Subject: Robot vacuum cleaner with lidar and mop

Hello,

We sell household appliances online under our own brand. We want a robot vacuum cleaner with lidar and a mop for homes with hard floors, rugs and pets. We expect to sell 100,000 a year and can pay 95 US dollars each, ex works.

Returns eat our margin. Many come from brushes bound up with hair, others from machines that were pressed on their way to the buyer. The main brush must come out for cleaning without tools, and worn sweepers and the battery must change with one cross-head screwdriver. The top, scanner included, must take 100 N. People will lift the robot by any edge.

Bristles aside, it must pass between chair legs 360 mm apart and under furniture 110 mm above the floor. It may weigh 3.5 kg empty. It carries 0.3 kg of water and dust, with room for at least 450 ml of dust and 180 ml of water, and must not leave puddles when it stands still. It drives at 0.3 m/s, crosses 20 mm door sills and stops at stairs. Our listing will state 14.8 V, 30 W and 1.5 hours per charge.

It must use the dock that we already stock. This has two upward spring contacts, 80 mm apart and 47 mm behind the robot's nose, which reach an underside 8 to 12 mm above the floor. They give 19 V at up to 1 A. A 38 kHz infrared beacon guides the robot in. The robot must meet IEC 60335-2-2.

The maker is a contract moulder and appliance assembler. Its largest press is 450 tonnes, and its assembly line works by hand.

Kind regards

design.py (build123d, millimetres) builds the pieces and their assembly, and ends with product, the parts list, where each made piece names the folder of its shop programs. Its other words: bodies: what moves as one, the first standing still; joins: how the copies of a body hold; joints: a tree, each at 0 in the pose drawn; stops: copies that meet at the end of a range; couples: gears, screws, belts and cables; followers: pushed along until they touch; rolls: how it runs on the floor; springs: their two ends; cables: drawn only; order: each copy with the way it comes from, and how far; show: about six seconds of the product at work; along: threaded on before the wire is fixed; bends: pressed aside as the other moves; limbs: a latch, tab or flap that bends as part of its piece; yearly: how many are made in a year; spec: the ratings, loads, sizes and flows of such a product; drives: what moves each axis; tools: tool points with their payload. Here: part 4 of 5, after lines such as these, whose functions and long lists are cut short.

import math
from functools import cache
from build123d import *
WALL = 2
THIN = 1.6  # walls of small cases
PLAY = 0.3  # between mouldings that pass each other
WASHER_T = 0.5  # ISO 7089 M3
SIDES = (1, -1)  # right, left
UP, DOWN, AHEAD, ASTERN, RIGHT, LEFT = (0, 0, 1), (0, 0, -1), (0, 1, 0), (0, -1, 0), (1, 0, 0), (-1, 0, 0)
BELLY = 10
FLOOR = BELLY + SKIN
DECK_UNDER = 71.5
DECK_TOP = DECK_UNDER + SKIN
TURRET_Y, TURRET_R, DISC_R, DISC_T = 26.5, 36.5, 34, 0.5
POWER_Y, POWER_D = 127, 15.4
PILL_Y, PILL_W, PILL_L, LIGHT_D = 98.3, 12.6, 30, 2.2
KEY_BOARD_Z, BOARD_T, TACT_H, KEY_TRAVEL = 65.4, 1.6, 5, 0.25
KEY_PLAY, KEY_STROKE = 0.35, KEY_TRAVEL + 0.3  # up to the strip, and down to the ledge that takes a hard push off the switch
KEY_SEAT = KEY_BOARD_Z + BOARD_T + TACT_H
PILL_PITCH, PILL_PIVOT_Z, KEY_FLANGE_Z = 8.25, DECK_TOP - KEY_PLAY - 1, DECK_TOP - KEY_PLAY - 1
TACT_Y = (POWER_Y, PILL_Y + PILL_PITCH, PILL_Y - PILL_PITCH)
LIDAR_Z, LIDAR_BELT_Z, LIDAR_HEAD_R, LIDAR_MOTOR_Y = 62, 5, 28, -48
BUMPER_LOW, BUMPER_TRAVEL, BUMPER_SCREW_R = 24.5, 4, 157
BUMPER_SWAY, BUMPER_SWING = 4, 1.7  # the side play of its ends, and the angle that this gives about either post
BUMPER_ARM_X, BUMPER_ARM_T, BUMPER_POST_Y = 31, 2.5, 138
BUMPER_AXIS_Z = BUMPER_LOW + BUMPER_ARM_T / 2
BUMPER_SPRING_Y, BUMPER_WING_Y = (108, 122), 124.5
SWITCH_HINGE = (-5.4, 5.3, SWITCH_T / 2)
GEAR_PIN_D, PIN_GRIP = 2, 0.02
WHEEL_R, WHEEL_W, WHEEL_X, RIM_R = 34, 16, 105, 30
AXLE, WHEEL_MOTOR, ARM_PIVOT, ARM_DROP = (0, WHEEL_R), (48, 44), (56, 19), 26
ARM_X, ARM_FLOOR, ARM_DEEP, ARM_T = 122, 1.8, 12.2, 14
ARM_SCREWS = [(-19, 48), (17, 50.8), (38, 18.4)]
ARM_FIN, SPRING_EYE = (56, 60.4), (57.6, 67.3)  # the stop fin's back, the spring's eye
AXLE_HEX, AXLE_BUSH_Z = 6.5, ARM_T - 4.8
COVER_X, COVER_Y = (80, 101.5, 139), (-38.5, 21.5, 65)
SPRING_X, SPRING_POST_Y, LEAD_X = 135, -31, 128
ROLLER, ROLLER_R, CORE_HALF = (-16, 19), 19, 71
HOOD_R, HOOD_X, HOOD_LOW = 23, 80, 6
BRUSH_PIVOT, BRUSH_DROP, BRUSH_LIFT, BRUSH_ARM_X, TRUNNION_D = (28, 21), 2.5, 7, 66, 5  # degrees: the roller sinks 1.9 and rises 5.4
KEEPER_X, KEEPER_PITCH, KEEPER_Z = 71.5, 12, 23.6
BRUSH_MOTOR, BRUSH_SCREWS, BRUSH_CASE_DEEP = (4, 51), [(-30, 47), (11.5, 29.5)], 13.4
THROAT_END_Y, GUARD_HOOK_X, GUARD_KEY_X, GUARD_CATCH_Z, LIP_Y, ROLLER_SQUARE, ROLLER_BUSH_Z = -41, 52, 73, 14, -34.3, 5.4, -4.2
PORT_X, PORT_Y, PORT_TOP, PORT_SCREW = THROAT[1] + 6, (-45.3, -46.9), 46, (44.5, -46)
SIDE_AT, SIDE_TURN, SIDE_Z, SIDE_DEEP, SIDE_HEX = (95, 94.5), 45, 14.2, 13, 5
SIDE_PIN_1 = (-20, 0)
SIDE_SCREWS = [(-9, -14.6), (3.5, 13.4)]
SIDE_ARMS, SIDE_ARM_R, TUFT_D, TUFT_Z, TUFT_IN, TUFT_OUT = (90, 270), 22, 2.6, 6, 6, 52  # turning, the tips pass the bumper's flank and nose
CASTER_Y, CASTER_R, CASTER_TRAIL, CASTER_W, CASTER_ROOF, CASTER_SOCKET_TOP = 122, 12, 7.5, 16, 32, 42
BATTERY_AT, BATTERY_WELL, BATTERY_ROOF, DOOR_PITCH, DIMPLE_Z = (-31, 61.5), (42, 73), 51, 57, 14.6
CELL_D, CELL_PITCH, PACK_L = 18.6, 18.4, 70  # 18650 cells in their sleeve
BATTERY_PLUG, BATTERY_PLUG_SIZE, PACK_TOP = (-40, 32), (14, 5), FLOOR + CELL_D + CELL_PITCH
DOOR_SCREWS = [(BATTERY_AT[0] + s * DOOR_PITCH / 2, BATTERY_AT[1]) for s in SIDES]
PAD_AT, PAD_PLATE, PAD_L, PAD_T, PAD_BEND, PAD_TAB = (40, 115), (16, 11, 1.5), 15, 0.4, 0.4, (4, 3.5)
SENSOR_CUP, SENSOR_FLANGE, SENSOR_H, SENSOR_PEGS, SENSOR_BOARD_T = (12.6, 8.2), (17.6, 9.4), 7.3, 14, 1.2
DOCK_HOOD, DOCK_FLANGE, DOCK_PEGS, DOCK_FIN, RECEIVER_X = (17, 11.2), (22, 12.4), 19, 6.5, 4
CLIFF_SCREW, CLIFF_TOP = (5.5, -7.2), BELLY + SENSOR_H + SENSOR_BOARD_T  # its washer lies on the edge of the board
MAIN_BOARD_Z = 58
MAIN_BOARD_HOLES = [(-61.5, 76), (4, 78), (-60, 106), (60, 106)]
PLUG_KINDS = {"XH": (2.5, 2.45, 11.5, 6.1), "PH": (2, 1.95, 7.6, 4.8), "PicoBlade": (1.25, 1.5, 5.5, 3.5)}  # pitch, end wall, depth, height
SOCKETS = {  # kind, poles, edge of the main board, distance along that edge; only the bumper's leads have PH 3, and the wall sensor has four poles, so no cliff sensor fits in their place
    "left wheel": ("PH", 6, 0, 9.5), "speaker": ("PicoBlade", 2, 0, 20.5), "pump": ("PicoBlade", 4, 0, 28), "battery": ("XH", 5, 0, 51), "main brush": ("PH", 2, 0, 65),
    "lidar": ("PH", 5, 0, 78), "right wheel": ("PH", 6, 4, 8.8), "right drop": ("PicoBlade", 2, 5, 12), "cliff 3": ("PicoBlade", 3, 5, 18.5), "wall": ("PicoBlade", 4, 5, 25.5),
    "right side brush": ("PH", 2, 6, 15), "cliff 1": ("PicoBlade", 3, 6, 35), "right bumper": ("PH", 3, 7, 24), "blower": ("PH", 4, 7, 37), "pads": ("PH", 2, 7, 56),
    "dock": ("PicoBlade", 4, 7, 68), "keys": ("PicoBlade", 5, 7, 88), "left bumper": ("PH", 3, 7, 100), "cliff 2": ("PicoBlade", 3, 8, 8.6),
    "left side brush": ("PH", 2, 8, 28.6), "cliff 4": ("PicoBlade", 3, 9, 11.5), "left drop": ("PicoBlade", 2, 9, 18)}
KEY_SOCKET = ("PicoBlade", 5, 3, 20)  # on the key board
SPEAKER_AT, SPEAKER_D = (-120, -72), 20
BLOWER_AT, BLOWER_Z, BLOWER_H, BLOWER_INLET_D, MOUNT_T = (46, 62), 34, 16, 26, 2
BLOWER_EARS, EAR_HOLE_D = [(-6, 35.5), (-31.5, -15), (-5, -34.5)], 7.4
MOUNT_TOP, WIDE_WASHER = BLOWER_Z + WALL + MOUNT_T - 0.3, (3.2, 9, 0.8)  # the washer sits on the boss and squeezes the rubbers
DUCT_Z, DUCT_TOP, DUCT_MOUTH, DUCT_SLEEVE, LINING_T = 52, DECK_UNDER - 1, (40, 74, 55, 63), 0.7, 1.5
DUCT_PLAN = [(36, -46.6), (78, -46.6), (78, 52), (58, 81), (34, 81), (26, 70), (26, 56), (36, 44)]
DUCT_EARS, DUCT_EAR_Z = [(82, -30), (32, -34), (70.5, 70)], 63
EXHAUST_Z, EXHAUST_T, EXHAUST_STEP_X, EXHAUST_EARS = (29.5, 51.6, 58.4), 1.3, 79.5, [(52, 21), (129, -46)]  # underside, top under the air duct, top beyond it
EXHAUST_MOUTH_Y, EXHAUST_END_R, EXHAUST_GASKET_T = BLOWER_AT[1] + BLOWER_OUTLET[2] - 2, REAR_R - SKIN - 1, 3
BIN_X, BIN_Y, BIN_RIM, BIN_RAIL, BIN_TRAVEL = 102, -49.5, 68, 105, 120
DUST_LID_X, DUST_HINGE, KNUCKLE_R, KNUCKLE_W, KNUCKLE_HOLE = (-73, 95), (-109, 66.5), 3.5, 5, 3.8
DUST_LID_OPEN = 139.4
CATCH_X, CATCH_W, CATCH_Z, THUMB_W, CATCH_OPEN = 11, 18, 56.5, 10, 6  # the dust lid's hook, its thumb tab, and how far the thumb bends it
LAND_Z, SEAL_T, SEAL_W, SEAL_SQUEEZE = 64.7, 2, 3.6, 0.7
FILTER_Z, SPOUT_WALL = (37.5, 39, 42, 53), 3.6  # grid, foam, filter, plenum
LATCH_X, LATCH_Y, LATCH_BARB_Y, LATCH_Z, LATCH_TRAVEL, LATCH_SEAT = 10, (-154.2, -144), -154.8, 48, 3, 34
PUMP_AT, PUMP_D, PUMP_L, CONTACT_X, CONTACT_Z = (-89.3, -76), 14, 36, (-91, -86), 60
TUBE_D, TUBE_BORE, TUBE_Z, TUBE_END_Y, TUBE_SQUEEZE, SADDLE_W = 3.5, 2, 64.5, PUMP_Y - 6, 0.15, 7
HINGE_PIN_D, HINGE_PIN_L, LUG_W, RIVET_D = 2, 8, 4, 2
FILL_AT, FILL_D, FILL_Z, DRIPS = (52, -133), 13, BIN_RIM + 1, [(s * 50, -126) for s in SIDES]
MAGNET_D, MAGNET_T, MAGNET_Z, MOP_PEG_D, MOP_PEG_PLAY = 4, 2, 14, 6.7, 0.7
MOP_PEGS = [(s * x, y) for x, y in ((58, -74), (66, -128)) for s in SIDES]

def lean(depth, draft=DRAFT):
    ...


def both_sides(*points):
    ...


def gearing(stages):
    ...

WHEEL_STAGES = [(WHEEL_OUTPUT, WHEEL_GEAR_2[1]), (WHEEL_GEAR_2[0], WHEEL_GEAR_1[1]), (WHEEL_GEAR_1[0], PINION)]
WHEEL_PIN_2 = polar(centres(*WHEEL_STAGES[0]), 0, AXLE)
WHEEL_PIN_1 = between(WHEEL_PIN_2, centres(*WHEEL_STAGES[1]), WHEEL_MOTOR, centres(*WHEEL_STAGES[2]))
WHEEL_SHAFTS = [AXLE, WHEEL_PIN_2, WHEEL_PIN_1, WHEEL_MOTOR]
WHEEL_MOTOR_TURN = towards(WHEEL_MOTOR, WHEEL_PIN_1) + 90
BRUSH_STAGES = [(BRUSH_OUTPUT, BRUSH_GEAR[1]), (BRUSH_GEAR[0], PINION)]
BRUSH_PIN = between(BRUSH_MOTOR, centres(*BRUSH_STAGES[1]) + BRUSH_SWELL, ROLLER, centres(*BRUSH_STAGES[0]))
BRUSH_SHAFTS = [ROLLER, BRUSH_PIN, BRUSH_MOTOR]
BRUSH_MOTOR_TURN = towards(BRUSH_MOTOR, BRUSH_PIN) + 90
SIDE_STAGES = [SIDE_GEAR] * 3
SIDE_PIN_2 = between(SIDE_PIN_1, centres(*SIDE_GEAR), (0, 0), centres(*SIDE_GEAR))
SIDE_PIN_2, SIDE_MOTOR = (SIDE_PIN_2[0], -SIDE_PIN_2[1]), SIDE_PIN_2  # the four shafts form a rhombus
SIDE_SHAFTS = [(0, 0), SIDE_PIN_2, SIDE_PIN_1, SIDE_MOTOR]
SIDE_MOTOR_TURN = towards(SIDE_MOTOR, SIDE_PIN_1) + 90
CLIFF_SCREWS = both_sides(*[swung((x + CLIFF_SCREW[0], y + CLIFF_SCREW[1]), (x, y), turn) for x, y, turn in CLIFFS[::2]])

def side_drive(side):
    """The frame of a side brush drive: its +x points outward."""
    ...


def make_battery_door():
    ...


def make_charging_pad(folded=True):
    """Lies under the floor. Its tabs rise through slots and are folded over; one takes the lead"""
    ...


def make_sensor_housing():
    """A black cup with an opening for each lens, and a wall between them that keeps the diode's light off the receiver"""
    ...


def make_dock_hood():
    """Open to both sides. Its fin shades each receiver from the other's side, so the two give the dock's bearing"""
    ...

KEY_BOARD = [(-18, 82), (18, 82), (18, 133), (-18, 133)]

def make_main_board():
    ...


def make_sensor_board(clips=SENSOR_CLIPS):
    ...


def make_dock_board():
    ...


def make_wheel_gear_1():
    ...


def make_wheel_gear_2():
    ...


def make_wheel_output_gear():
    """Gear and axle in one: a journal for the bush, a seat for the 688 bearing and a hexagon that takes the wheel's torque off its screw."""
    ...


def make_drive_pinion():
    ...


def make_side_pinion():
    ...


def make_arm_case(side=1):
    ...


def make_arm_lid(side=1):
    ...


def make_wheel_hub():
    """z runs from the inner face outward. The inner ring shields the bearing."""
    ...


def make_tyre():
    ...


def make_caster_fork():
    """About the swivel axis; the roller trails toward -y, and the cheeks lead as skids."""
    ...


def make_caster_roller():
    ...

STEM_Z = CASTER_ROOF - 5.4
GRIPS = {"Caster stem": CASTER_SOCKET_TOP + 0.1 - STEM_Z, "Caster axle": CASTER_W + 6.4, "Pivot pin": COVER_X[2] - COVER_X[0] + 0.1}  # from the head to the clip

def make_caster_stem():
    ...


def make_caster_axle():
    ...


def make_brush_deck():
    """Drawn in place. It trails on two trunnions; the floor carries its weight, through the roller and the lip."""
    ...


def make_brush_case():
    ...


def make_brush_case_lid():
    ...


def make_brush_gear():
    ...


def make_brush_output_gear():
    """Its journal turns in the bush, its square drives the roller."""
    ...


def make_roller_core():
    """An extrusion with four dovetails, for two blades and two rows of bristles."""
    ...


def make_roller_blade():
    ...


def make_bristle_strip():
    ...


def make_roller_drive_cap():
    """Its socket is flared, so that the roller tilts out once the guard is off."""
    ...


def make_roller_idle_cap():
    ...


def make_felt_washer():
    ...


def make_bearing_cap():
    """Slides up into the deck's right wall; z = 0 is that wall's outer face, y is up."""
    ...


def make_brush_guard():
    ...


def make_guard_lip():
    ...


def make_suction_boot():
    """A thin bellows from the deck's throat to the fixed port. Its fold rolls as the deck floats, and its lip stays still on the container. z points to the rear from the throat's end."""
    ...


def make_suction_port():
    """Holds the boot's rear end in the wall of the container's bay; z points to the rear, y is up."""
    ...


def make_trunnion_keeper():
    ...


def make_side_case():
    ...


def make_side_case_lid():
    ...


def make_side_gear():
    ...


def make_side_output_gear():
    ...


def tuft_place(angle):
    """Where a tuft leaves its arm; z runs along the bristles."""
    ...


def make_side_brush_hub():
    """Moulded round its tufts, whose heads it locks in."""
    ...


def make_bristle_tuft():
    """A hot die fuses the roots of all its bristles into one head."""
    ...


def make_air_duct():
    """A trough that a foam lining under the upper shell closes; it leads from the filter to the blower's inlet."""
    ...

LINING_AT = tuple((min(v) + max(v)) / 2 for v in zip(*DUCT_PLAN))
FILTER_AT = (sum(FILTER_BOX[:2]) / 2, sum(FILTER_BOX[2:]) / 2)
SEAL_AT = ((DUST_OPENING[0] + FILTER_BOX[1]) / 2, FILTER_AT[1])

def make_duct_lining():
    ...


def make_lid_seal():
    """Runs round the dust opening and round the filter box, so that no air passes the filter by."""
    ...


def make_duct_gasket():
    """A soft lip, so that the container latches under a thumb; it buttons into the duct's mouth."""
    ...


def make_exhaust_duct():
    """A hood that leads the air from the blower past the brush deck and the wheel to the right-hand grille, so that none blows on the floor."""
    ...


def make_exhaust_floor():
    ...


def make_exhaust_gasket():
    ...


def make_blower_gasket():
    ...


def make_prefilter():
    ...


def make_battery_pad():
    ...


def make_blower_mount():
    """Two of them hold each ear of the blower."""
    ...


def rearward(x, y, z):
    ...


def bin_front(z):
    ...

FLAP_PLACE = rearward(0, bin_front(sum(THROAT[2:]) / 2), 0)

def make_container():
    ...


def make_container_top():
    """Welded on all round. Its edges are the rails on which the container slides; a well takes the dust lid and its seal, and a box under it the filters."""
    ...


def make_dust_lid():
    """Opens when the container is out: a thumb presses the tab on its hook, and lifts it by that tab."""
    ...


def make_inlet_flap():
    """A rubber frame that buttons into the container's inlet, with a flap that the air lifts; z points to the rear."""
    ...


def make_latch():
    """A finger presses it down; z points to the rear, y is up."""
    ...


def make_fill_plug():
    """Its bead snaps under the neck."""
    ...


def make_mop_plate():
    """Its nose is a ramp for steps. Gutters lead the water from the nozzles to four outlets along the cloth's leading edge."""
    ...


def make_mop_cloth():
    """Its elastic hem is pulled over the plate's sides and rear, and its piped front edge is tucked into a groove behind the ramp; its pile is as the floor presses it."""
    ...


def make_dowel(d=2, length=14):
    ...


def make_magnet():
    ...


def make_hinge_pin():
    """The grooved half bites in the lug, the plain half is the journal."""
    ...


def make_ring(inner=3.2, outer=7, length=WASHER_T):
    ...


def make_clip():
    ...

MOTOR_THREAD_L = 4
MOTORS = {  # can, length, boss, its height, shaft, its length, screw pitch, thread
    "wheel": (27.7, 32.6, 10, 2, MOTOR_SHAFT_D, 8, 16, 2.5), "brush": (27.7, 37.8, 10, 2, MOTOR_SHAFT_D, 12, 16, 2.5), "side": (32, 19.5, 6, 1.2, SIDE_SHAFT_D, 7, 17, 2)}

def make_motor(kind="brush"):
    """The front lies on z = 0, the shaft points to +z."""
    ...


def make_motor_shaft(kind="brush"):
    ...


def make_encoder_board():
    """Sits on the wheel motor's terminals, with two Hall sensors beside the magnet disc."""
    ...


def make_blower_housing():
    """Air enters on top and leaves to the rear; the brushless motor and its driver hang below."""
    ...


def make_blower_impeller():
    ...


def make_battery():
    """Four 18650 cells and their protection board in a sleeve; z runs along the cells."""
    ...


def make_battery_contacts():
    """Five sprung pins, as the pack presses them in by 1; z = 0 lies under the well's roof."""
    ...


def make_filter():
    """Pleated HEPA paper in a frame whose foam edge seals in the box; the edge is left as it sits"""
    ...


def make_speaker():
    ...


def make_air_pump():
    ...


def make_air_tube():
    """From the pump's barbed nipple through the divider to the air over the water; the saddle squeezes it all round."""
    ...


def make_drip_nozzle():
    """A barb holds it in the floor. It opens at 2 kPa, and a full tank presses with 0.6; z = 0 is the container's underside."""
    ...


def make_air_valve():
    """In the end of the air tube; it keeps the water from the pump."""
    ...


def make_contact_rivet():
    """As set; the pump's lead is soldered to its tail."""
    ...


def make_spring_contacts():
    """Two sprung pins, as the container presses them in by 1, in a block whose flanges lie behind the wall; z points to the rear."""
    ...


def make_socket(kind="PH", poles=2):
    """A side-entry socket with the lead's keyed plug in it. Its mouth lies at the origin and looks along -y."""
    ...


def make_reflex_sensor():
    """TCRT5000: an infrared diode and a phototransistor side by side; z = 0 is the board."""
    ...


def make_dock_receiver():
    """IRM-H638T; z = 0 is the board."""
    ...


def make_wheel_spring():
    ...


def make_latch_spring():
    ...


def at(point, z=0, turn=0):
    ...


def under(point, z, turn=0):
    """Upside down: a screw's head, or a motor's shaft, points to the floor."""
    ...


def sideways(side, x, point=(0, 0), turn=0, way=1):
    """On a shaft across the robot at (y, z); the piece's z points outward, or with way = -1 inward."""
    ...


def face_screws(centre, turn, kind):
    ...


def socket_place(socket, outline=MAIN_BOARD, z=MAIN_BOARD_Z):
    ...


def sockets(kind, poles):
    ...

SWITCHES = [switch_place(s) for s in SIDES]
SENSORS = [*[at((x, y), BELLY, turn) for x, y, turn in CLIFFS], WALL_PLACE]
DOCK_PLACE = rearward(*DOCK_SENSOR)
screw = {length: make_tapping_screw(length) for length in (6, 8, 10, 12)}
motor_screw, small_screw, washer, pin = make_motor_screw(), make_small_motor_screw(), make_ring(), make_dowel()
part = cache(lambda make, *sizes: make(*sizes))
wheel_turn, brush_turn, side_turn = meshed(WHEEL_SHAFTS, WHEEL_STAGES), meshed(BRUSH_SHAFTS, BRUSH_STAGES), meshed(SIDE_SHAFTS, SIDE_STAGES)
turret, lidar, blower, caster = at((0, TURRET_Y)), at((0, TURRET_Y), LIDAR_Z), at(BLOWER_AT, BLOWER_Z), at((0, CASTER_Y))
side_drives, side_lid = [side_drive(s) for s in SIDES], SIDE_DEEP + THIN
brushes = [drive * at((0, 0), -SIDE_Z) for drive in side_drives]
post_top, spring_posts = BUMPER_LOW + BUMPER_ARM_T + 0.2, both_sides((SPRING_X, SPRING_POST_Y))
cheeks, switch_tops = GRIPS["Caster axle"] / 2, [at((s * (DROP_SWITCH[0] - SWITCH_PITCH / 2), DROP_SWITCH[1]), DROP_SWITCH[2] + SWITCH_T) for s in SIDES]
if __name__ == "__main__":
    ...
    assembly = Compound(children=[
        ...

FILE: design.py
        *[sideways(s, COVER_X[2] - GRIPS["Pivot pin"], ARM_PIVOT, -90, -1) * part(make_clip) for s in SIDES],  # Pivot clip
        *[rearward(s * SPRING_X, SPRING_EYE[0] - 2.8, SPRING_EYE[1]) * part(make_wheel_spring) for s in SIDES],  # Wheel spring
        *[at(p, SPRING_EYE[1] + 1.2) * washer for p in spring_posts],  # Spring washer
        *[at(p, SPRING_EYE[1] + 1.2 + WASHER_T) * screw[8] for p in spring_posts],  # Spring screw
        sideways(1, ARM_X) * make_arm_case(),  # Right arm case-1
        sideways(-1, ARM_X, turn=180) * make_arm_case(-1),  # Left arm case-1
        sideways(1, ARM_X) * make_arm_lid(),  # Right arm lid-1
        sideways(-1, ARM_X, turn=180) * make_arm_lid(-1),  # Left arm lid-1
        *[sideways(s, ARM_X, p, way=-1) * screw[10] for s in SIDES for p in ARM_SCREWS],  # Arm screw
        *[sideways(s, ARM_X, WHEEL_MOTOR, WHEEL_MOTOR_TURN) * part(make_motor, "wheel") for s in SIDES],  # Wheel motor
        *[sideways(s, ARM_X, WHEEL_MOTOR) * part(make_motor_shaft, "wheel") for s in SIDES],  # Wheel motor shaft
        *[sideways(s, ARM_X, WHEEL_MOTOR, WHEEL_MOTOR_TURN) * part(make_encoder_board) for s in SIDES],  # Encoder board
        *[sideways(s, ARM_X + ARM_FLOOR, p) * motor_screw for s in SIDES for p in face_screws(WHEEL_MOTOR, WHEEL_MOTOR_TURN, "wheel")],  # Motor screw
        *[sideways(s, ARM_X + 2.4, WHEEL_MOTOR, wheel_turn[3]) * part(make_drive_pinion) for s in SIDES],  # Drive pinion
        *[sideways(s, ARM_X, WHEEL_PIN_1, wheel_turn[2]) * part(make_wheel_gear_1) for s in SIDES],  # Wheel first gear
        *[sideways(s, ARM_X, WHEEL_PIN_2, wheel_turn[1]) * part(make_wheel_gear_2) for s in SIDES],  # Wheel second gear
        *[sideways(s, ARM_X, AXLE) * part(make_wheel_output_gear) for s in SIDES],  # Wheel output gear
        *[sideways(s, ARM_X + 1, p) * part(make_dowel, GEAR_PIN_D, ARM_T - 2) for s in SIDES for p in (WHEEL_PIN_1, WHEEL_PIN_2)],  # Wheel gear pin
        *[sideways(s, ARM_X - 5, AXLE) * part(make_ring, 8, 10.56, 5) for s in SIDES],  # Bearing inner ring
        *[sideways(s, ARM_X - 5, AXLE) * part(make_ring, 10.64, 16, 5) for s in SIDES],  # Bearing outer ring
        *[sideways(s, ARM_X + AXLE_BUSH_Z, AXLE) * part(make_ring, 4, 8, 4) for s in SIDES],  # Axle bush
        *[sideways(s, WHEEL_X, AXLE) * part(make_wheel_hub) for s in SIDES],  # Wheel hub
        *[sideways(s, WHEEL_X, AXLE) * part(make_tyre) for s in SIDES],  # Tyre
        *[sideways(s, WHEEL_X + 4, AXLE, way=-1) * screw[12] for s in SIDES],  # Wheel screw
        caster * make_caster_fork(),  # Caster fork-1
        caster * at((0, 0), STEM_Z) * make_caster_stem(),  # Caster stem-1
        caster * at((0, 0), CASTER_SOCKET_TOP + 0.1) * part(make_clip),  # Caster clip-1
        caster * sideways(1, 0, (-CASTER_TRAIL, CASTER_R)) * make_caster_roller(),  # Caster roller-1
        caster * sideways(1, -cheeks, (-CASTER_TRAIL, CASTER_R)) * make_caster_axle(),  # Caster axle-1
        caster * sideways(1, cheeks, (-CASTER_TRAIL, CASTER_R), 90) * part(make_clip),  # Axle clip-1
        Location() * make_brush_deck(),  # Brush deck-1
        sideways(-1, HOOD_X, turn=180) * make_brush_case(),  # Brush gear case-1
        sideways(-1, HOOD_X, turn=180) * make_brush_case_lid(),  # Brush gear lid-1
        *[sideways(-1, HOOD_X - 2.5 + lean(p[1] - 2.5 - HOOD_LOW), p, way=-1) * screw[12] for p in BRUSH_SCREWS],  # Brush case screw
        sideways(-1, HOOD_X, BRUSH_MOTOR, BRUSH_MOTOR_TURN) * make_motor(),  # Brush motor-1
        sideways(-1, HOOD_X, BRUSH_MOTOR) * make_motor_shaft(),  # Brush motor shaft-1
        *[sideways(-1, HOOD_X + WALL, p) * motor_screw for p in face_screws(BRUSH_MOTOR, BRUSH_MOTOR_TURN, "brush")],  # Motor screw
        sideways(-1, HOOD_X + 7, BRUSH_MOTOR, brush_turn[2]) * part(make_drive_pinion),  # Drive pinion-3
        sideways(-1, HOOD_X, BRUSH_PIN, brush_turn[1]) * make_brush_gear(),  # Brush gear-1
        sideways(-1, HOOD_X + 0.4, BRUSH_PIN) * pin,  # Gear pin-1
        sideways(-1, HOOD_X, ROLLER) * make_brush_output_gear(),  # Brush output gear-1
        sideways(-1, HOOD_X + ROLLER_BUSH_Z, ROLLER) * make_ring(8, 12, 8),  # Roller bush-1
        sideways(1, 0, ROLLER) * make_roller_core(),  # Roller core-1
        *[sideways(1, 0, ROLLER, turn) * part(make_roller_blade) for turn in (0, 180)],  # Roller blade
        *[sideways(1, 0, ROLLER, turn) * part(make_bristle_strip) for turn in (90, 270)],  # Bristle strip
        sideways(-1, CORE_HALF, ROLLER) * make_roller_drive_cap(),  # Roller drive cap-1
        sideways(1, CORE_HALF, ROLLER) * make_roller_idle_cap(),  # Roller idle cap-1
        sideways(1, CORE_HALF - 7, ROLLER) * make_dowel(4, 18),  # Roller pin-1
        *[sideways(s, CORE_HALF + WALL, ROLLER) * part(make_felt_washer) for s in SIDES],  # Felt washer
        sideways(1, HOOD_X, ROLLER) * make_bearing_cap(),  # Bearing cap-1
        Location() * make_brush_guard(),  # Brush guard-1
        at((0, LIP_Y)) * make_guard_lip(),  # Guard lip-1
        rearward(0, THROAT_END_Y, 0) * make_suction_boot(),  # Suction boot-1
        rearward(0, 0, 0) * make_suction_port(),  # Suction port-1
        *[at(p, PORT_TOP + WALL) * screw[8] for p in both_sides(PORT_SCREW)],  # Port screw
        *[at(p, KEEPER_Z) * part(make_trunnion_keeper) for p in both_sides((KEEPER_X, BRUSH_PIVOT[0]))],  # Trunnion keeper
        *[at((s * KEEPER_X, BRUSH_PIVOT[0] + t * KEEPER_PITCH / 2), KEEPER_Z + WALL) * screw[8] for s in SIDES for t in SIDES],  # Keeper screw
        *[drive * part(make_side_case) for drive in side_drives],  # Side gear case
        *[drive * part(make_side_case_lid) for drive in side_drives],  # Side gear lid
        *[drive * under(p, -1.8) * screw[10] for drive in side_drives for p in SIDE_SCREWS],  # Side drive screw
        *[drive * under(SIDE_MOTOR, side_lid, SIDE_MOTOR_TURN) * part(make_motor, "side") for drive in side_drives],  # Side motor
        *[drive * under(SIDE_MOTOR, side_lid) * part(make_motor_shaft, "side") for drive in side_drives],  # Side motor shaft
        *[drive * under(p, SIDE_DEEP) * small_screw for drive in side_drives for p in face_screws(SIDE_MOTOR, SIDE_MOTOR_TURN, "side")],  # Side motor screw
        *[drive * at(SIDE_MOTOR, 7.8, side_turn[3]) * part(make_side_pinion) for drive in side_drives],  # Side pinion
        *[drive * at(p, z, turn) * part(make_side_gear) for drive in side_drives for p, z, turn in ((SIDE_PIN_1, 5.9, side_turn[2]), (SIDE_PIN_2, 1.9, side_turn[1]))],  # Side gear
        *[drive * at(p, -0.2) * pin for drive in side_drives for p in (SIDE_PIN_1, SIDE_PIN_2)],  # Gear pin
        *[drive * part(make_side_output_gear) for drive in side_drives],  # Side output gear
        *[brush * part(make_side_brush_hub) for brush in brushes],  # Side brush hub
        *[brush * tuft_place(angle) * part(make_bristle_tuft) for brush in brushes for angle in SIDE_ARMS],  # Bristle tuft
        *[brush * under((0, 0), 5.2) * screw[8] for brush in brushes],  # Side brush screw
        blower * make_blower_housing(),  # Blower housing-1
        blower * make_blower_impeller(),  # Blower impeller-1
        *[blower * at(p, -MOUNT_T) * part(make_blower_mount) for p in BLOWER_EARS],  # Blower mount
        *[blower * under(p, WALL + MOUNT_T) * part(make_blower_mount) for p in BLOWER_EARS],  # Blower mount
        *[at(BLOWER_AT, MOUNT_TOP) * at(p) * part(make_ring, *WIDE_WASHER) for p in BLOWER_EARS],  # Blower washer
        *[at(BLOWER_AT, MOUNT_TOP) * at(p, WIDE_WASHER[2]) * screw[8] for p in BLOWER_EARS],  # Blower screw
        at(LINING_AT, DECK_UNDER - LINING_T) * make_duct_lining(),  # Duct lining-1
        Location() * make_air_duct(),  # Air duct-1
        *[under(p, DUCT_EAR_Z - WALL) * screw[8] for p in DUCT_EARS],  # Duct screw
        rearward(sum(DUCT_MOUTH[:2]) / 2, DUCT_PLAN[0][1] + 0.12, sum(DUCT_MOUTH[2:]) / 2) * make_duct_gasket(),  # Duct gasket-1
        under(BLOWER_AT, DUCT_Z) * make_blower_gasket(),  # Blower gasket-1
        at((0, 0), EXHAUST_Z[0]) * make_exhaust_floor(),  # Exhaust floor-1
        Location() * make_exhaust_duct(),  # Exhaust duct-1
        rearward(BLOWER_AT[0], EXHAUST_MOUTH_Y + EXHAUST_GASKET_T - 0.1, BLOWER_Z) * make_exhaust_gasket(),  # Exhaust gasket-1
        *[at(p, EXHAUST_Z[0] + EXHAUST_T + THIN) * screw[8] for p in EXHAUST_EARS],  # Exhaust screw
        at((0, 0), MAIN_BOARD_Z) * make_main_board(),  # Main board-1
        *[place * part(make_socket, "XH", 5) for place in sockets("XH", 5)],  # XH socket 5
        *[place * part(make_socket, "PH", 2) for place in sockets("PH", 2)],  # PH socket 2
        *[place * part(make_socket, "PH", 3) for place in sockets("PH", 3)],  # PH socket 3
        *[place * part(make_socket, "PH", 4) for place in sockets("PH", 4)],  # PH socket 4
        *[place * part(make_socket, "PH", 5) for place in sockets("PH", 5)],  # PH socket 5
        *[place * part(make_socket, "PH", 6) for place in sockets("PH", 6)],  # PH socket 6
        *[place * part(make_socket, "PicoBlade", 2) for place in sockets("PicoBlade", 2)],  # PicoBlade socket 2
        *[place * part(make_socket, "PicoBlade", 3) for place in sockets("PicoBlade", 3)],  # PicoBlade socket 3
        *[place * part(make_socket, "PicoBlade", 4) for place in sockets("PicoBlade", 4)],  # PicoBlade socket 4
        *[place * part(make_socket, "PicoBlade", 5) for place in sockets("PicoBlade", 5)],  # PicoBlade socket 5
        socket_place(KEY_SOCKET, KEY_BOARD, KEY_BOARD_Z) * make_socket(*KEY_SOCKET[:2]),  # Key socket-1
        *[at(p, MAIN_BOARD_Z + BOARD_T) * screw[8] for p in MAIN_BOARD_HOLES],  # Board screw
        rearward(*BATTERY_AT, FLOOR + (CELL_D + CELL_PITCH) / 2) * make_battery(),  # Battery-1
        at(BATTERY_PLUG, BATTERY_ROOF) * make_battery_contacts(),  # Battery contacts-1
        under(BATTERY_AT, BATTERY_ROOF) * make_battery_pad(),  # Battery pad-1
        Location() * make_battery_door(),  # Battery door-1
        *[under(p, DIMPLE_Z - 1.8) * screw[8] for p in DOOR_SCREWS],  # Door screw
        *[at(p, BELLY - PAD_T) * part(make_charging_pad) for p in both_sides(PAD_AT)],  # Charging pad
        *[place * part(make_sensor_housing) for place in SENSORS],  # Sensor housing
        *[place * at((0, 0), SENSOR_H) * part(make_sensor_board) for place in SENSORS],  # Sensor board
        *[place * under((0, 0), SENSOR_H) * part(make_reflex_sensor) for place in SENSORS],  # Reflex sensor
        *[at(p, CLIFF_TOP) * washer for p in CLIFF_SCREWS],  # Sensor washer
        *[at(p, CLIFF_TOP + WASHER_T) * screw[6] for p in CLIFF_SCREWS],  # Sensor screw
        DOCK_PLACE * make_dock_hood(),  # Dock hood-1
        DOCK_PLACE * at((0, 0), SENSOR_H) * make_dock_board(),  # Dock board-1
        *[DOCK_PLACE * under(p, SENSOR_H) * part(make_dock_receiver) for p in both_sides((RECEIVER_X, 0))],  # Dock receiver
        at(SPEAKER_AT, FLOOR + 1) * make_speaker(),  # Speaker-1
        rearward(sum(CONTACT_X) / 2, bin_front(CONTACT_Z) + 0.4, CONTACT_Z) * make_spring_contacts(),  # Spring contacts-1
        Location() * make_container(),  # Container-1
        Location() * make_container_top(),  # Container top-1
        Location() * make_dust_lid(),  # Dust lid-1
        *[sideways(1, x - way * (PLAY + LUG_W), DUST_HINGE, way=way) * part(make_hinge_pin) for x, way in zip(DUST_LID_X, SIDES)],  # Hinge pin
        at(SEAL_AT, LAND_Z) * make_lid_seal(),  # Lid seal-1
        at(FILTER_AT, FILTER_Z[2]) * make_filter(),  # HEPA filter-1
        at(FILTER_AT, FILTER_Z[1]) * make_prefilter(),  # Prefilter-1
        FLAP_PLACE * make_inlet_flap(),  # Inlet flap-1
        rearward(0, 0, 0) * make_latch(),  # Latch-1
        at((0, sum(LATCH_Y) / 2), LATCH_SEAT) * make_latch_spring(),  # Latch spring-1
        at(FILL_AT, FILL_Z) * make_fill_plug(),  # Fill plug-1
        at(PUMP_AT, FLOOR) * make_air_pump(),  # Air pump-1
        Location() * make_air_tube(),  # Air tube-1
        rearward(PUMP_AT[0], TUBE_END_Y, TUBE_Z) * make_air_valve(),  # Air valve-1
        *[rearward(x, bin_front(CONTACT_Z), CONTACT_Z) * part(make_contact_rivet) for x in CONTACT_X],  # Contact rivet
        *[at(p, BELLY) * part(make_drip_nozzle) for p in DRIPS],  # Drip nozzle
        *[at(p, MAGNET_Z) * part(make_magnet) for p in MOP_PEGS],  # Container magnet
        *[at(p, MAGNET_Z - MAGNET_T) * part(make_magnet) for p in MOP_PEGS],  # Mop magnet
        Location() * make_mop_plate(),  # Mop plate-1
        Location() * make_mop_cloth(),  # Mop cloth-1
    ])


# ---------------------------------------------------------------- product

GREY, RIM_GREY, BLACK, WHITE, SMOKE = "#424245 plastic", "#38383b plastic", "#1b1b1d plastic", "#ece9df plastic", "clear"
POM = "acetal (POM)"
HANDS = {"right": 1, "left": -1}


def made(folder, material, finish, **more):
    return {"folder": folder, "material": material, "finish": finish, **more}


def unit(name, material, finish, grams, **more):
    return {"bought": name, "material": material, "finish": finish, "grams": grams, **more}

def motor_threads(kind):
    pitch, d = MOTORS[kind][6:]
    return [{"male": False, "d": d, "pitch": {2: 0.4, 2.5: 0.45}[d], "from": [t * pitch / 2, 0, 0], "to": [t * pitch / 2, 0, -MOTOR_THREAD_L]} for t in SIDES]


def copies(name, *numbers):
    return [f"{name}-{k}" for k in numbers]


def share(name, n, each):
    """The copies that belong to the nth of several like groups."""
    return copies(name, *range((n - 1) * each + 1, n * each + 1))


def all_of(name, count):
    return share(name, 1, count)


def put(names, way=None, travel=40, **more):
    return {"put": [names] if isinstance(names, str) else names, **({"from": way, "travel": travel} if way else {}), **more}


def hinge(name, on, point, axis, **more):
    return {"name": name, "type": "hinge", "on": on, "moves": name, "at": point, "axis": axis, **more}


def slide(name, on, point, axis, travel, start=0, **more):
    return {"name": name, "type": "slide", "on": on, "moves": name, "at": point, "axis": axis, "range": [start, travel], **more}


def train(names, gears, stages):
    """Couples from the output back to the motor."""
    return [{"follows": names[k + 1], "drive": names[k], "ratio": -wheel[1] / pinion[1], "between": [gears[k + 1], gears[k]]} for k, (wheel, pinion) in enumerate(stages)]


def world(place, point=(0, 0, 0)):
    return [round(v, 2) for v in (place * Location(point)).position]


WHEEL_MOTOR_NAME = "brushed DC motor 365, 12 V, 6500 rpm, 0.003 N m rated, 0.022 stall, knurled shaft, with Hall encoder"
BRUSH_MOTOR_NAME = "brushed DC motor RS-385, 12 V, 9500 rpm, 0.008 N m rated, 0.05 stall, knurled shaft"
SIDE_MOTOR_NAME = "brushed DC motor RF-500, 12 V, 8000 rpm, 0.0012 N m rated, 0.006 stall, knurled shaft"
LIDAR_NAME = "360 degree laser scanner with DC motor and belt, 5 V 2 W, 300 rpm"
BLOWER_NAME = "brushless suction motor with impeller and driver, 14.8 V 20 W, 16000 rpm"
SWITCH_NAME = "lever microswitch of D2F size, 0.1 A, solder tabs"
TACT_NAME = "tactile switch 6 x 6 x 5, surface mount, 1.6 N"
SCREW_LENGTHS = {6: ["Sensor", "Barrier"], 8: ["Port", "Exhaust", "Key board", "Blower", "Lidar", "Guide", "Cover", "Spring", "Keeper", "Side brush", "Duct", "Board", "Door"],
                 10: ["Shell", "Turret", "Bumper", "Arm", "Side drive"], 12: ["Wheel", "Brush case"]}
SOCKET_KINDS = [socket[:2] for socket in SOCKETS.values()]
SOCKET_COPIES = [f"{kind} socket {poles}-{SOCKET_KINDS[:k].count((kind, poles))}" for k, (kind, poles) in enumerate(SOCKET_KINDS, 1)]


def socket_unit(kind, poles):
    return unit(f"{kind} side-entry socket with crimped plug, {poles} poles", "PA6", WHITE, round(0.03 * poles * PLUG_KINDS[kind][0] ** 2, 2))


pieces = {
    "Chassis": made("chassis", "PC-ABS V0", RIM_GREY),
    "Upper shell": made("upper_shell", "PC-ABS V0", RIM_GREY),
    "Lid": made("lid", "PC-ABS", GREY),
    "Gloss strip": made("gloss_strip", "PC", "#050506 plastic"),
    "Power key": made("power_key", "ABS", "#5a5a64 plastic"),
    "Pill key": made("pill_key", "ABS", "#5a5a64 plastic"),
    "Light guide": made("light_guide", "PC", "clear"),
    "Turret cover": made("turret_cover", "PC-ABS", "#111113 plastic"),
    "Turret disc": made("turret_disc", "aluminium 5052-H32", "#17171b paint"),
    "Bumper": made("bumper", "PC-ABS", RIM_GREY),
    "Front window": made("front_window", "PC", "#0c080a plastic"),  # passes infrared
    "Side window": made("side_window", "PC", "#0c080a plastic"),
    "Bumper strip": made("bumper_strip", "ABS", BLACK),
    "Bumper arm": made("bumper_arm", POM, BLACK),
    "Bumper spring": made("bumper_spring", "stainless steel 304", "stainless steel"),
    **{f"{hand.title()} wheel cover": made(f"{hand}_wheel_cover", "PC-ABS", BLACK) for hand in HANDS},
    **{f"{hand.title()} arm case": made(f"{hand}_arm_case", "PA6-GF30", BLACK) for hand in HANDS},
    **{f"{hand.title()} arm lid": made(f"{hand}_arm_lid", "PA6-GF30", BLACK) for hand in HANDS},
    "Wheel spring": made("wheel_spring", "stainless steel 304", "stainless steel"),
    "Drive pinion": made("drive_pinion", "brass C360", "brass"),
    "Side pinion": made("side_pinion", "brass C360", "brass"),
    "Wheel first gear": made("wheel_gear_1", POM, WHITE),
    "Wheel second gear": made("wheel_gear_2", "PA6", WHITE),
    "Wheel output gear": made("wheel_output_gear", POM, WHITE),
    "Wheel hub": made("wheel_hub", "PA6-GF30", BLACK),
    "Tyre": made("tyre", "TPE", "#55565a rubber"),
    "Caster fork": made("caster_fork", "PA6", BLACK),
    **{name: made(name.lower().replace(" ", "_"), "stainless steel 304", "stainless steel") for name in GRIPS},
    "Caster roller": made("caster_roller", POM, WHITE),
    "Brush deck": made("brush_deck", "PA6-GF30", BLACK),
    "Brush gear case": made("brush_case", "PA6-GF30", BLACK),
    "Brush gear lid": made("brush_case_lid", "PA6-GF30", BLACK),
    "Brush gear": made("brush_gear", "PA6", WHITE),
    "Brush output gear": made("brush_output_gear", POM, WHITE),
    "Roller core": made("roller_core", "PP", "#77787c plastic"),
    "Roller blade": made("roller_blade", "TPE", "#c8452c rubber"),
    "Roller drive cap": made("roller_drive_cap", "PA6", "#77787c plastic"),
    "Roller idle cap": made("roller_idle_cap", "PA6", "#77787c plastic"),
    "Felt washer": made("felt_washer", "felt", "grey felt"),
    "Bearing cap": made("bearing_cap", POM, WHITE),
    "Brush guard": made("brush_guard", "ABS", RIM_GREY),
    "Guard lip": made("guard_lip", "TPE", "#55565a rubber"),
    "Suction boot": made("suction_boot", "silicone", "black rubber"),  # 40 Shore A
    "Suction port": made("suction_port", "ABS", BLACK),
    "Trunnion keeper": made("trunnion_keeper", POM, WHITE),
    "Side gear case": made("side_case", "PA6-GF30", BLACK),
    "Side gear lid": made("side_case_lid", "PA6-GF30", BLACK),
    "Side gear": made("side_gear", POM, WHITE),
    "Side output gear": made("side_output_gear", POM, WHITE),
    "Side brush hub": made("side_brush_hub", "PP", BLACK),
    "Blower mount": made("blower_mount", "rubber EPDM", "black rubber"),
    "Air duct": made("air_duct", "ABS", BLACK),
    "Duct lining": made("duct_lining", "foam", "black foam"),
    "Duct gasket": made("duct_gasket", "silicone", "black rubber"),  # 40 Shore A
    "Exhaust duct": made("exhaust_duct", "ABS", BLACK),
    "Exhaust floor": made("exhaust_floor", "ABS", BLACK),
    "Exhaust gasket": made("exhaust_gasket", "foam", "black foam"),
    "Blower gasket": made("blower_gasket", "foam", "black foam"),
    "Main board": made("main_board", "FR4", "green"),
    "Key board": made("key_board", "FR4", "green"),
    "Sensor board": made("sensor_board", "FR4", "green"),
    "Sensor housing": made("sensor_housing", "ABS", BLACK),
    "Dock board": made("dock_board", "FR4", "green"),
    "Dock hood": made("dock_hood", "ABS", BLACK),
    "Bumper board": made("bumper_board", "FR4", "green"),
    "Battery pad": made("battery_pad", "foam", "black foam"),
    "Battery door": made("battery_door", "PC-ABS V0", RIM_GREY),
    "Charging pad": made("charging_pad", "brass C260", "nickel", set=True),
    "Container": made("container", "PC", SMOKE),
    "Container top": made("container_top", "PC", SMOKE),
    "Dust lid": made("dust_lid", "PC", SMOKE),
    "Prefilter": made("prefilter", "foam", "grey foam"),
    "Lid seal": made("lid_seal", "foam", "black foam"),
    "Inlet flap": made("inlet_flap", "silicone", "#55565a rubber"),
    "Latch": made("latch", POM, "#5a5a64 plastic"),
    "Latch spring": made("latch_spring", "stainless steel 304", "stainless steel"),
    "Fill plug": made("fill_plug", "silicone", "#55565a rubber"),
    "Mop plate": made("mop_plate", "ABS", RIM_GREY),
    **{f"{name} screw": {"bought": f"TAPPING 2.6x{length}"} for length, names in SCREW_LENGTHS.items() for name in names},
    **{f"{name} washer": {"bought": "ISO7089 M3"} for name in ("Guide", "Spring", "Sensor")},
    "Blower washer": unit("large washer M3, ISO 7093", "steel", "zinc steel", 0.35),
    "Switch screw": {"bought": "TAPPING 1.6x10"},
    "Motor screw": {"bought": "ISO7045 M2.5x5"},  # both kinds of motor screw come with a locking patch
    "Side motor screw": {"bought": "ISO7045 M2x4"},
    "Gear pin": {"bought": "ISO2338 2x14"},
    "Wheel gear pin": {"bought": "ISO2338 2x12"},
    "Hinge pin": unit("half-length grooved pin 2 x 8, ISO 8745", "stainless steel 304", "stainless steel", 0.2),
    **{f"{name} magnet": {"bought": "MAGNET 4x2"} for name in ("Container", "Mop")},
    "Roller pin": {"bought": "ISO2338 4x18"},
    **{f"{name} clip": {"bought": "DIN6799 3.2"} for name in ("Caster", "Axle", "Pivot")},
    "Bearing inner ring": {"bought": "BEARING 688"},
    "Bearing outer ring": {"bought": "BEARING 688"},
    "Axle bush": unit("sintered bronze bush 4 x 8 x 4", "sintered bronze", "bronze", 1),
    "Roller bush": unit("sintered bronze bush 8 x 12 x 8", "sintered bronze", "bronze", 3.3),
    "Wheel motor": unit(WHEEL_MOTOR_NAME, "steel", "zinc steel", 56, threads=motor_threads("wheel")),
    "Wheel motor shaft": unit(WHEEL_MOTOR_NAME, "steel", "steel", 3),
    "Encoder board": unit(WHEEL_MOTOR_NAME, "FR4", "green", 2),
    "Brush motor": unit(BRUSH_MOTOR_NAME, "steel", "zinc steel", 74, threads=motor_threads("brush")),
    "Brush motor shaft": unit(BRUSH_MOTOR_NAME, "steel", "steel", 1.7),
    "Side motor": unit(SIDE_MOTOR_NAME, "steel", "zinc steel", 44, threads=motor_threads("side")),
    "Side motor shaft": unit(SIDE_MOTOR_NAME, "steel", "steel", 0.7),
    "Lidar base": unit(LIDAR_NAME, "PC-ABS", BLACK, 95),
    "Lidar head": unit(LIDAR_NAME, "PC-ABS", "#2a2a2e plastic", 70),
    "Lidar pulley": unit(LIDAR_NAME, POM, WHITE, 1),
    "Lidar belt": unit(LIDAR_NAME, "rubber NBR", "black rubber", 0.5, flexible=True),
    "Blower housing": unit(BLOWER_NAME, "PBT-GF30", BLACK, 115),
    "Blower impeller": unit(BLOWER_NAME, "PBT-GF30", "#77787c plastic", 30),
    "Battery": unit("lithium-ion pack 4S 18650, 14.8 V 3200 mAh, with protection board, thermistor and contact pads", "steel", "#2f62b0 plastic", 205),
    "Battery contacts": unit("five-pole spring pin battery connector, snap-in, 2.5 mm pitch, 5 A", "PA6", BLACK, 1),
    "Microswitch": unit(SWITCH_NAME, "pbt", "black plastic", 0.5),
    "Switch lever": unit(SWITCH_NAME, "stainless steel 301", "stainless steel", 0.1),
    "Tact switch": unit(TACT_NAME, "pbt", "black plastic", 0.2),
    "Tact button": unit(TACT_NAME, "pbt", "black plastic", 0.03),
    "Reflex sensor": unit("infrared reflex sensor TCRT5000", "PC", "black plastic", 0.3),
    "Dock receiver": unit("infrared receiver IRM-H638T, 38 kHz", "PC", "black plastic", 0.1),
    "Light barrier": unit("slotted light barrier ITR9608", "PC", "black plastic", 0.7),
    **{f"{kind} socket {poles}": socket_unit(kind, poles) for kind, poles in SOCKET_KINDS},
    "Key socket": socket_unit(*KEY_SOCKET[:2]),
    "Antenna": unit("adhesive 2.4 GHz film antenna with U.FL lead", "PET", "black plastic", 0.6),
    "Speaker": unit("voice speaker 20 mm with film cone, 8 ohm, 1 W", "zinc steel", "zinc steel", 2.5),
    "Spring contacts": unit("two-pole spring pin connector, 5 mm pitch, 1 A", "brass", "gold", 0.5),
    "Contact rivet": unit("plated contact rivet 2 x 4.5 with solder tail", "brass", "nickel", 0.15, set=True),
    "Air pump": unit("miniature diaphragm air pump 5 V 0.5 W", "steel", "zinc steel", 14),
    "Air tube": unit("silicone tube 2 x 3.5", "silicone", "white rubber", 0.3),
    "Drip nozzle": unit("silicone duckbill check valve for a 5 mm hole, opens at 2 kPa", "silicone", "#55565a rubber", 0.15),
    "Air valve": unit("silicone duckbill check valve for 2 mm tube", "silicone", "#55565a rubber", 0.02),
    "HEPA filter": unit("pleated HEPA filter cassette 56 x 44 x 11 with foam edge and pull tab", "PP", "white plastic", 9),
    "Bristle strip": unit("nylon strip brush with dovetail back, 142 long", "PA6", "#d8d8dc plastic", 4),
    "Bristle tuft": unit("nylon bristle tuft 2.6 x 58 with fused root head", "PA6", BLACK, 0.25),
    "Mop cloth": unit("microfibre mop cloth with elastic hem", "fabric", "#9fb6cf fabric", 24),
}

bodies = {
    "frame": ["Chassis-1"],
    "bumper": ["Bumper-1", "Front window-1", "Side window-1", "Bumper strip-1", *all_of("Bumper arm", 2), *all_of("Bumper screw", 4),
               "Sensor housing-5", "Sensor board-5", "Reflex sensor-5"],
    "caster": ["Caster fork-1", "Caster stem-1", "Caster clip-1", "Caster axle-1", "Axle clip-1"],
    "caster roller": ["Caster roller-1"],
    "brush deck": ["Brush deck-1", "Brush gear case-1", "Brush gear lid-1", *all_of("Brush case screw", 2), "Brush motor-1", *share("Motor screw", 3, 2), "Gear pin-1",
                   "Roller bush-1", "Bearing cap-1", "Brush guard-1", "Guard lip-1"],
    "main brush": ["Brush output gear-1", "Roller core-1", *all_of("Roller blade", 2), *all_of("Bristle strip", 2), "Roller drive cap-1", "Roller idle cap-1", "Roller pin-1",
                   *all_of("Felt washer", 2)],
    "brush gear": ["Brush gear-1"],
    "brush rotor": ["Brush motor shaft-1", "Drive pinion-3"],
    "lidar": ["Lidar head-1"],
    "lidar pulley": ["Lidar pulley-1"],
    "blower": ["Blower impeller-1"],
    "container": ["Container-1", "Container top-1", *all_of("Hinge pin", 2), "Inlet flap-1", "Latch spring-1", "Fill plug-1", "Air pump-1", "Air tube-1", "Air valve-1", *all_of("Contact rivet", 2),
                  *all_of("Drip nozzle", 2), "Lid seal-1", "HEPA filter-1", "Prefilter-1", *all_of("Container magnet", 4), *all_of("Mop magnet", 4), "Mop plate-1", "Mop cloth-1"],
    "dust lid": ["Dust lid-1"],
    "latch": ["Latch-1"],
    "power key": ["Power key-1"],
    "pill key": ["Pill key-1", "Light guide-1"],
}
joins = [
    ["Lid-1", "Upper shell-1", "snap"], ["Light guide-1", "Pill key-1", "glue"], ["Speaker-1", "Chassis-1", "glue"], ["Battery contacts-1", "Chassis-1", "snap"],
    ["Gloss strip-1", "Upper shell-1", "glue"], ["Turret disc-1", "Turret cover-1", "glue"], ["Antenna-1", "Upper shell-1", "glue"],  # double-sided tape
    ["Duct gasket-1", "Air duct-1", "snap"], ["Blower gasket-1", "Air duct-1", "glue"], ["Duct lining-1", "Upper shell-1", "glue"],
    ["Exhaust gasket-1", "Exhaust duct-1", "glue"], ["Sensor housing-5", "Side window-1", "glue"], ["Dock board-1", "Dock hood-1", "glue"],
    ["Battery pad-1", "Chassis-1", "glue"], ["Lid seal-1", "Container top-1", "glue"],
    ["Front window-1", "Bumper-1", "weld"], ["Side window-1", "Bumper-1", "weld"], ["Container top-1", "Container-1", "weld"],
    ["Caster stem-1", "Caster fork-1", "press"], ["Roller bush-1", "Brush gear case-1", "press"], ["Gear pin-1", "Brush gear case-1", "press"], ["Drive pinion-3", "Brush motor shaft-1", "press"],
    ["Roller drive cap-1", "Roller core-1", "press"], ["Roller idle cap-1", "Roller core-1", "press"], ["Roller pin-1", "Roller idle cap-1", "press"],
    ["Brush guard-1", "Brush deck-1", "snap"], ["Inlet flap-1", "Container-1", "snap"], ["HEPA filter-1", "Container top-1", "press"],
    ["Suction boot-1", "Suction port-1", "press"], ["Air tube-1", "Air pump-1", "press"], ["Air valve-1", "Air tube-1", "press"],  # stretched on
    ["Guard lip-1", "Brush guard-1", "press"], ["Fill plug-1", "Container top-1", "press"],  # these and the nozzles are also held by their beads
    *[[name, "Container-1", "press"] for name in all_of("Drip nozzle", 2)],
    *[[name, "Container-1", "stake"] for name in all_of("Contact rivet", 2)],
    *[join for a, b in zip(all_of("Container magnet", 4), all_of("Mop magnet", 4)) for join in ([a, "Container-1", "glue"], [b, "Mop plate-1", "glue"], [b, a, "magnet"])],
    *[[name, "Container top-1", "press"] for name in all_of("Hinge pin", 2)],
    *[[name, "Chassis-1", "stake"] for name in all_of("Charging pad", 2)],  # their tabs are folded over
    *[[name, "Key board-1", "solder"] for name in [*all_of("Tact switch", 3), "Key socket-1"]],
    *[[name, "Main board-1", "solder"] for name in SOCKET_COPIES],
    *[[f"Sensor board-{k}", f"Sensor housing-{k}", "glue"] for k in range(1, len(SENSORS) + 1)],
    *[[f"Reflex sensor-{k}", f"Sensor board-{k}", "solder"] for k in range(1, len(SENSORS) + 1)],
    *[join for k in (1, 2) for join in ([f"Dock receiver-{k}", "Dock board-1", "solder"], [f"Light barrier-{k}", f"Bumper board-{k}", "solder"])],
]
joints = [
    {"name": "bumper", "type": "turn-slide", "on": "frame", "moves": "bumper", "at": [-BUMPER_ARM_X, BUMPER_POST_Y, BUMPER_AXIS_Z], "axis": ASTERN, "about": DOWN,
     "range": {"slide": [0, BUMPER_TRAVEL], "turn": [0, BUMPER_SWING]}},  # pushed on the left, it swings about the right post in the same way
    hinge("caster", "frame", [0, CASTER_Y, CASTER_ROOF], UP),
    hinge("caster roller", "caster", [0, CASTER_Y - CASTER_TRAIL, CASTER_R], LEFT),
    hinge("brush deck", "frame", [0, *BRUSH_PIVOT], LEFT, range=[-BRUSH_DROP, BRUSH_LIFT], lifted=True),
    *[hinge(name, "brush deck", [-HOOD_X - 6, *shaft], LEFT) for name, shaft in zip(("main brush", "brush gear", "brush rotor"), BRUSH_SHAFTS)],
    hinge("lidar", "frame", [0, TURRET_Y, LIDAR_Z + LIDAR_BELT_Z], UP),
    hinge("lidar pulley", "frame", [0, TURRET_Y + LIDAR_MOTOR_Y, LIDAR_Z + LIDAR_BELT_Z], UP),
    hinge("blower", "frame", [*BLOWER_AT, BLOWER_Z], DOWN),
    slide("container", "frame", [0, -100, BIN_RIM], ASTERN, BIN_TRAVEL, comes_out=True, after={"latch": LATCH_TRAVEL}),
    slide("latch", "container", [0, sum(LATCH_Y) / 2, LATCH_Z], DOWN, LATCH_TRAVEL),
    hinge("dust lid", "container", [0, *DUST_HINGE], RIGHT, range=[0, DUST_LID_OPEN], after={"latch": LATCH_TRAVEL, "container": BIN_TRAVEL, "lid catch": CATCH_OPEN},
          holds_by=["Dust lid-1", "Container-1"]),
    slide("power key", "frame", [0, POWER_Y, DECK_TOP], DOWN, KEY_TRAVEL, -KEY_PLAY),
    hinge("pill key", "frame", [0, PILL_Y, PILL_PIVOT_Z], RIGHT, range=[-1.5, 1.5]),
]
couples = [
    *train(("main brush", "brush gear", "brush rotor"), ("Brush output gear-1", "Brush gear-1", "Drive pinion-3"), BRUSH_STAGES),
    {"follows": "lidar pulley", "drive": "lidar", "between": ["Lidar pulley-1", "Lidar head-1"], "belt": "Lidar belt-1"},
]
stops = [
    {"joint": "bumper.slide", "at": 0, "between": ["Bumper arm-1", "Chassis-1"]}, {"joint": "bumper.slide", "at": BUMPER_TRAVEL, "between": ["Bumper arm-1", "Chassis-1"]},
    {"joint": "brush deck", "at": -BRUSH_DROP, "between": ["Brush deck-1", "Chassis-1"]}, {"joint": "brush deck", "at": BRUSH_LIFT, "between": ["Brush deck-1", "Air duct-1"]},
    {"joint": "latch", "at": 0, "between": ["Latch-1", "Container top-1"]}, {"joint": "latch", "at": LATCH_TRAVEL, "between": ["Latch-1", "Container-1"]},
    {"joint": "dust lid", "at": 0, "between": ["Dust lid-1", "Container-1"]}, {"joint": "dust lid", "at": DUST_LID_OPEN, "between": ["Dust lid-1", "Container top-1"]},
]
springs = [{"copy": "Latch spring-1", "from": ["container", [0, sum(LATCH_Y) / 2, LATCH_SEAT]], "to": ["latch", [0, sum(LATCH_Y) / 2, LATCH_Z]]}]
followers = []
# Torques are the motors' through the gearing, at 0.9 a stage; peaks are what the bridges' current limits allow, and for the side brushes the controller's duty.
drives = [
    {"joint": "main brush", "by": ["Brush motor-1", "Brush motor shaft-1"], "rated": round(0.008 * gearing(BRUSH_STAGES) * 0.81, 3), "peak": 0.15, "speed": 6000},
    {"joint": "lidar", "by": ["Lidar base-1", "Lidar pulley-1"], "rated": 0.003, "peak": 0.012, "speed": 1800},
    {"joint": "blower", "by": ["Blower housing-1", "Blower impeller-1"], "rated": 0.009, "peak": 0.02, "speed": 96000},
]
modules = []

for k, (name, key) in enumerate((("power button", "Power key-1"), ("spot button", "Pill key-1"), ("dock button", "Pill key-1")), 1):
    bodies[name] = [f"Tact button-{k}"]
    joints.append(slide(name, "frame", [0, TACT_Y[k - 1], KEY_SEAT], DOWN, KEY_TRAVEL))
    followers.append({"joint": name, "between": [f"Tact button-{k}", key], "toward": -1})

for k, (name, presser) in enumerate((("right drop switch", "Right arm case-1"), ("left drop switch", "Left arm case-1")), 1):
    bodies[name] = [f"Switch lever-{k}"]
    joints.append(hinge(name, "frame", world(SWITCHES[k - 1], SWITCH_HINGE), world(Location((0, 0, 0), SWITCHES[k - 1].orientation), DOWN), range=[0, 13.6]))
    followers.append({"joint": name, "between": [f"Switch lever-{k}", presser], "toward": -1})

for n, (hand, s) in enumerate(HANDS.items(), 1):
    one = lambda *names: [f"{name}-{n}" for name in names]
    case, lid, cover = (f"{hand.title()} {name}-1" for name in ("arm case", "arm lid", "wheel cover"))
    outward, inward, arm = (s, 0, 0), (-s, 0, 0), f"{hand} wheel arm"
    # wheel module
    shafts = [f"{hand} wheel{name}" for name in ("", " second gear", " first gear", " rotor")]
    gears = one("Wheel output gear", "Wheel second gear", "Wheel first gear", "Drive pinion")
    bodies[arm] = [case, lid, *one("Wheel motor", "Encoder board", "Bearing outer ring", "Axle bush"), *share("Arm screw", n, 3), *share("Motor screw", n, 2), *share("Wheel gear pin", n, 2)]
    bodies.update({name: [gear] for name, gear in zip(shafts, gears)})
    bodies[shafts[0]] += one("Bearing inner ring", "Wheel hub", "Tyre", "Wheel screw")
    bodies[shafts[3]] += one("Wheel motor shaft")
    joins += [[*one("Tyre", "Wheel hub"), "overmould"], [*one("Drive pinion", "Wheel motor shaft"), "press"], [*one("Bearing inner ring", "Wheel output gear"), "press"],
              [*one("Bearing outer ring"), case, "press"], [*one("Axle bush"), lid, "press"],
              *[[pin, half, "press"] for pin in share("Wheel gear pin", n, 2) for half in (case, lid)]]
    joints += [hinge(arm, "frame", [s * ARM_X, *ARM_PIVOT], RIGHT, range=[0, ARM_DROP], lifted=True),
               *[hinge(name, arm, [s * (ARM_X + 5), *shaft], LEFT) for name, shaft in zip(shafts, WHEEL_SHAFTS)]]
    couples += train(shafts, gears, WHEEL_STAGES)
    stops += [{"joint": arm, "at": angle, "between": [case, cover]} for angle in (0, ARM_DROP)]
    springs += [{"copy": f"Wheel spring-{n}", "from": ["frame", [s * SPRING_X, SPRING_POST_Y + 3.5, SPRING_EYE[1]]], "to": [arm, [s * SPRING_X, SPRING_EYE[0] - 2.8, SPRING_EYE[1]]]},
                {"copy": f"Bumper spring-{n}", **{end: [body, [s * BUMPER_ARM_X, y, BUMPER_AXIS_Z]] for end, body, y in zip(("from", "to"), ("frame", "bumper"), BUMPER_SPRING_Y)}}]
    drives.append({"joint": shafts[0], "by": one("Wheel motor", "Wheel motor shaft"), "rated": round(0.003 * gearing(WHEEL_STAGES) * 0.73, 2), "peak": 0.6, "speed": 560})
    modules.append({"group": f"{hand} wheel module", "steps": [
        put(case), put(one("Bearing inner ring", "Bearing outer ring"), inward), put(one("Wheel motor", "Wheel motor shaft", "Encoder board"), inward, 60),
        put(share("Motor screw", n, 2), outward), put(gears[3], outward), put(share("Wheel gear pin", n, 2), outward), put(gears[0], outward), put(gears[2], outward), put(gears[1], outward),
        {"group": f"{hand} bushed lid", "steps": [put(lid), put(one("Axle bush"), inward)]}, put(f"@{hand} bushed lid", outward), put(share("Arm screw", n, 3), inward, 60),
        {"group": f"{hand} tyred wheel", "steps": [put(one("Wheel hub")), put(one("Tyre"), in_place="poured")]},  # injected round the hub
        put(f"@{hand} tyred wheel", inward, 60), put(one("Wheel screw"), inward, 60),
        put(cover, UP, 80), put(one("Pivot pin"), outward, 70), put(one("Pivot clip"), UP, 50), put(one("Microswitch", "Switch lever"), UP), put(one("Switch screw"), UP),
        put(one("Wheel spring"), UP), put(one("Spring washer"), UP), put(one("Spring screw"), UP)]})
    # side brush
    shafts = [f"{hand} side brush{name}" for name in ("", " second gear", " first gear", " rotor")]
    gears = [f"Side output gear-{n}", *share("Side gear", n, 2)[::-1], f"Side pinion-{n}"]
    pins = copies("Gear pin", 2 * n, 2 * n + 1)
    bodies.update({name: [gear] for name, gear in zip(shafts, gears)})
    bodies[shafts[0]] += [*one("Side brush hub", "Side brush screw"), *share("Bristle tuft", n, len(SIDE_ARMS))]
    bodies[shafts[3]] += one("Side motor shaft")
    joins += [[gears[3], *one("Side motor shaft"), "press"], *[[pin, *one(half), "press"] for pin in pins for half in ("Side gear case", "Side gear lid")],
              *[[*one("Side brush hub"), tuft, "overmould"] for tuft in share("Bristle tuft", n, len(SIDE_ARMS))]]  # PP doesn't bond to nylon: the fused head holds by its form
    joints += [hinge(name, "frame", world(side_drive(s), (*shaft, 5)), (0, 0, s)) for name, shaft in zip(shafts, SIDE_SHAFTS)]
    couples += train(shafts, gears, SIDE_STAGES)
    drives.append({"joint": shafts[0], "by": one("Side motor", "Side motor shaft"), "rated": round(0.0012 * gearing(SIDE_STAGES) * 0.73, 3), "peak": 0.15, "speed": 850})
    modules += [
        {"group": f"{hand} side drive", "steps": [
            put(one("Side gear case")), put(pins, UP), put(gears[0], UP), put(gears[1], UP), put(gears[2], UP),
            {"group": f"{hand} side motor", "steps": [put(one("Side gear lid")), put(one("Side motor", "Side motor shaft"), UP), put(share("Side motor screw", n, 2), DOWN), put(gears[3], DOWN)]},
            put(f"@{hand} side motor", UP)]},
        {"group": f"{hand} bumper arm", "steps": [put(one("Bumper arm")), put(one("Bumper spring"), ASTERN, 20)]},
        {"group": f"{hand} barrier", "steps": [put(one("Bumper board")), put(one("Light barrier"), UP)]},
        {"group": f"{hand} bristles", "steps": [put(share("Bristle tuft", n, len(SIDE_ARMS))), put(one("Side brush hub"), UP)]}]  # the tufts lie in the mould, and the hub is injected round them

for k, place in enumerate(SENSORS, 1):
    back = world(Location((0, 0, 0), place.orientation), UP)
    modules.append({"group": f"sensor {k}", "steps": [put(f"Sensor board-{k}"), put(f"Reflex sensor-{k}", [-v for v in back]), put(f"Sensor housing-{k}", [-v for v in back])]})

modules += [
    {"group": "dock sensor", "steps": [put("Dock board-1"), put(all_of("Dock receiver", 2), AHEAD), put("Dock hood-1", AHEAD)]},
    {"group": "exhaust hood", "steps": [put("Exhaust duct-1"), put("Exhaust gasket-1", AHEAD)]},
    {"group": "caster unit", "steps": [put("Caster fork-1"), put("Caster stem-1", DOWN), put("Caster roller-1", DOWN), put("Caster axle-1", LEFT), put("Axle clip-1", DOWN, 10)]},
    {"group": "brush module", "steps": [
        {"group": "roller", "steps": [
            put("Roller core-1"), put(all_of("Roller blade", 2) + all_of("Bristle strip", 2), RIGHT, 160), put("Roller drive cap-1", LEFT), put("Roller idle cap-1", RIGHT),
            put("Roller pin-1", RIGHT), put("Felt washer-1", LEFT), put("Felt washer-2", RIGHT), put("Bearing cap-1", RIGHT)]},
        {"group": "brush gearbox", "steps": [
            put("Brush gear case-1"), put("Roller bush-1", LEFT), put(["Brush motor-1", "Brush motor shaft-1"], RIGHT), put(share("Motor screw", 3, 2), LEFT), put("Drive pinion-3", LEFT),
            put("Gear pin-1", LEFT), put("Brush output gear-1", LEFT), put("Brush gear-1", LEFT), put("Brush gear lid-1", LEFT)]},
        {"group": "guard", "steps": [put("Brush guard-1"), put("Guard lip-1", UP)]},
        {"group": "bellows", "steps": [put("Suction port-1"), put("Suction boot-1", AHEAD, 20)]},
        put("Brush deck-1"), put("@roller", DOWN, 50), put("@brush gearbox", LEFT, 60), put(all_of("Brush case screw", 2), RIGHT), put("@guard", DOWN), put("@bellows", ASTERN)]},
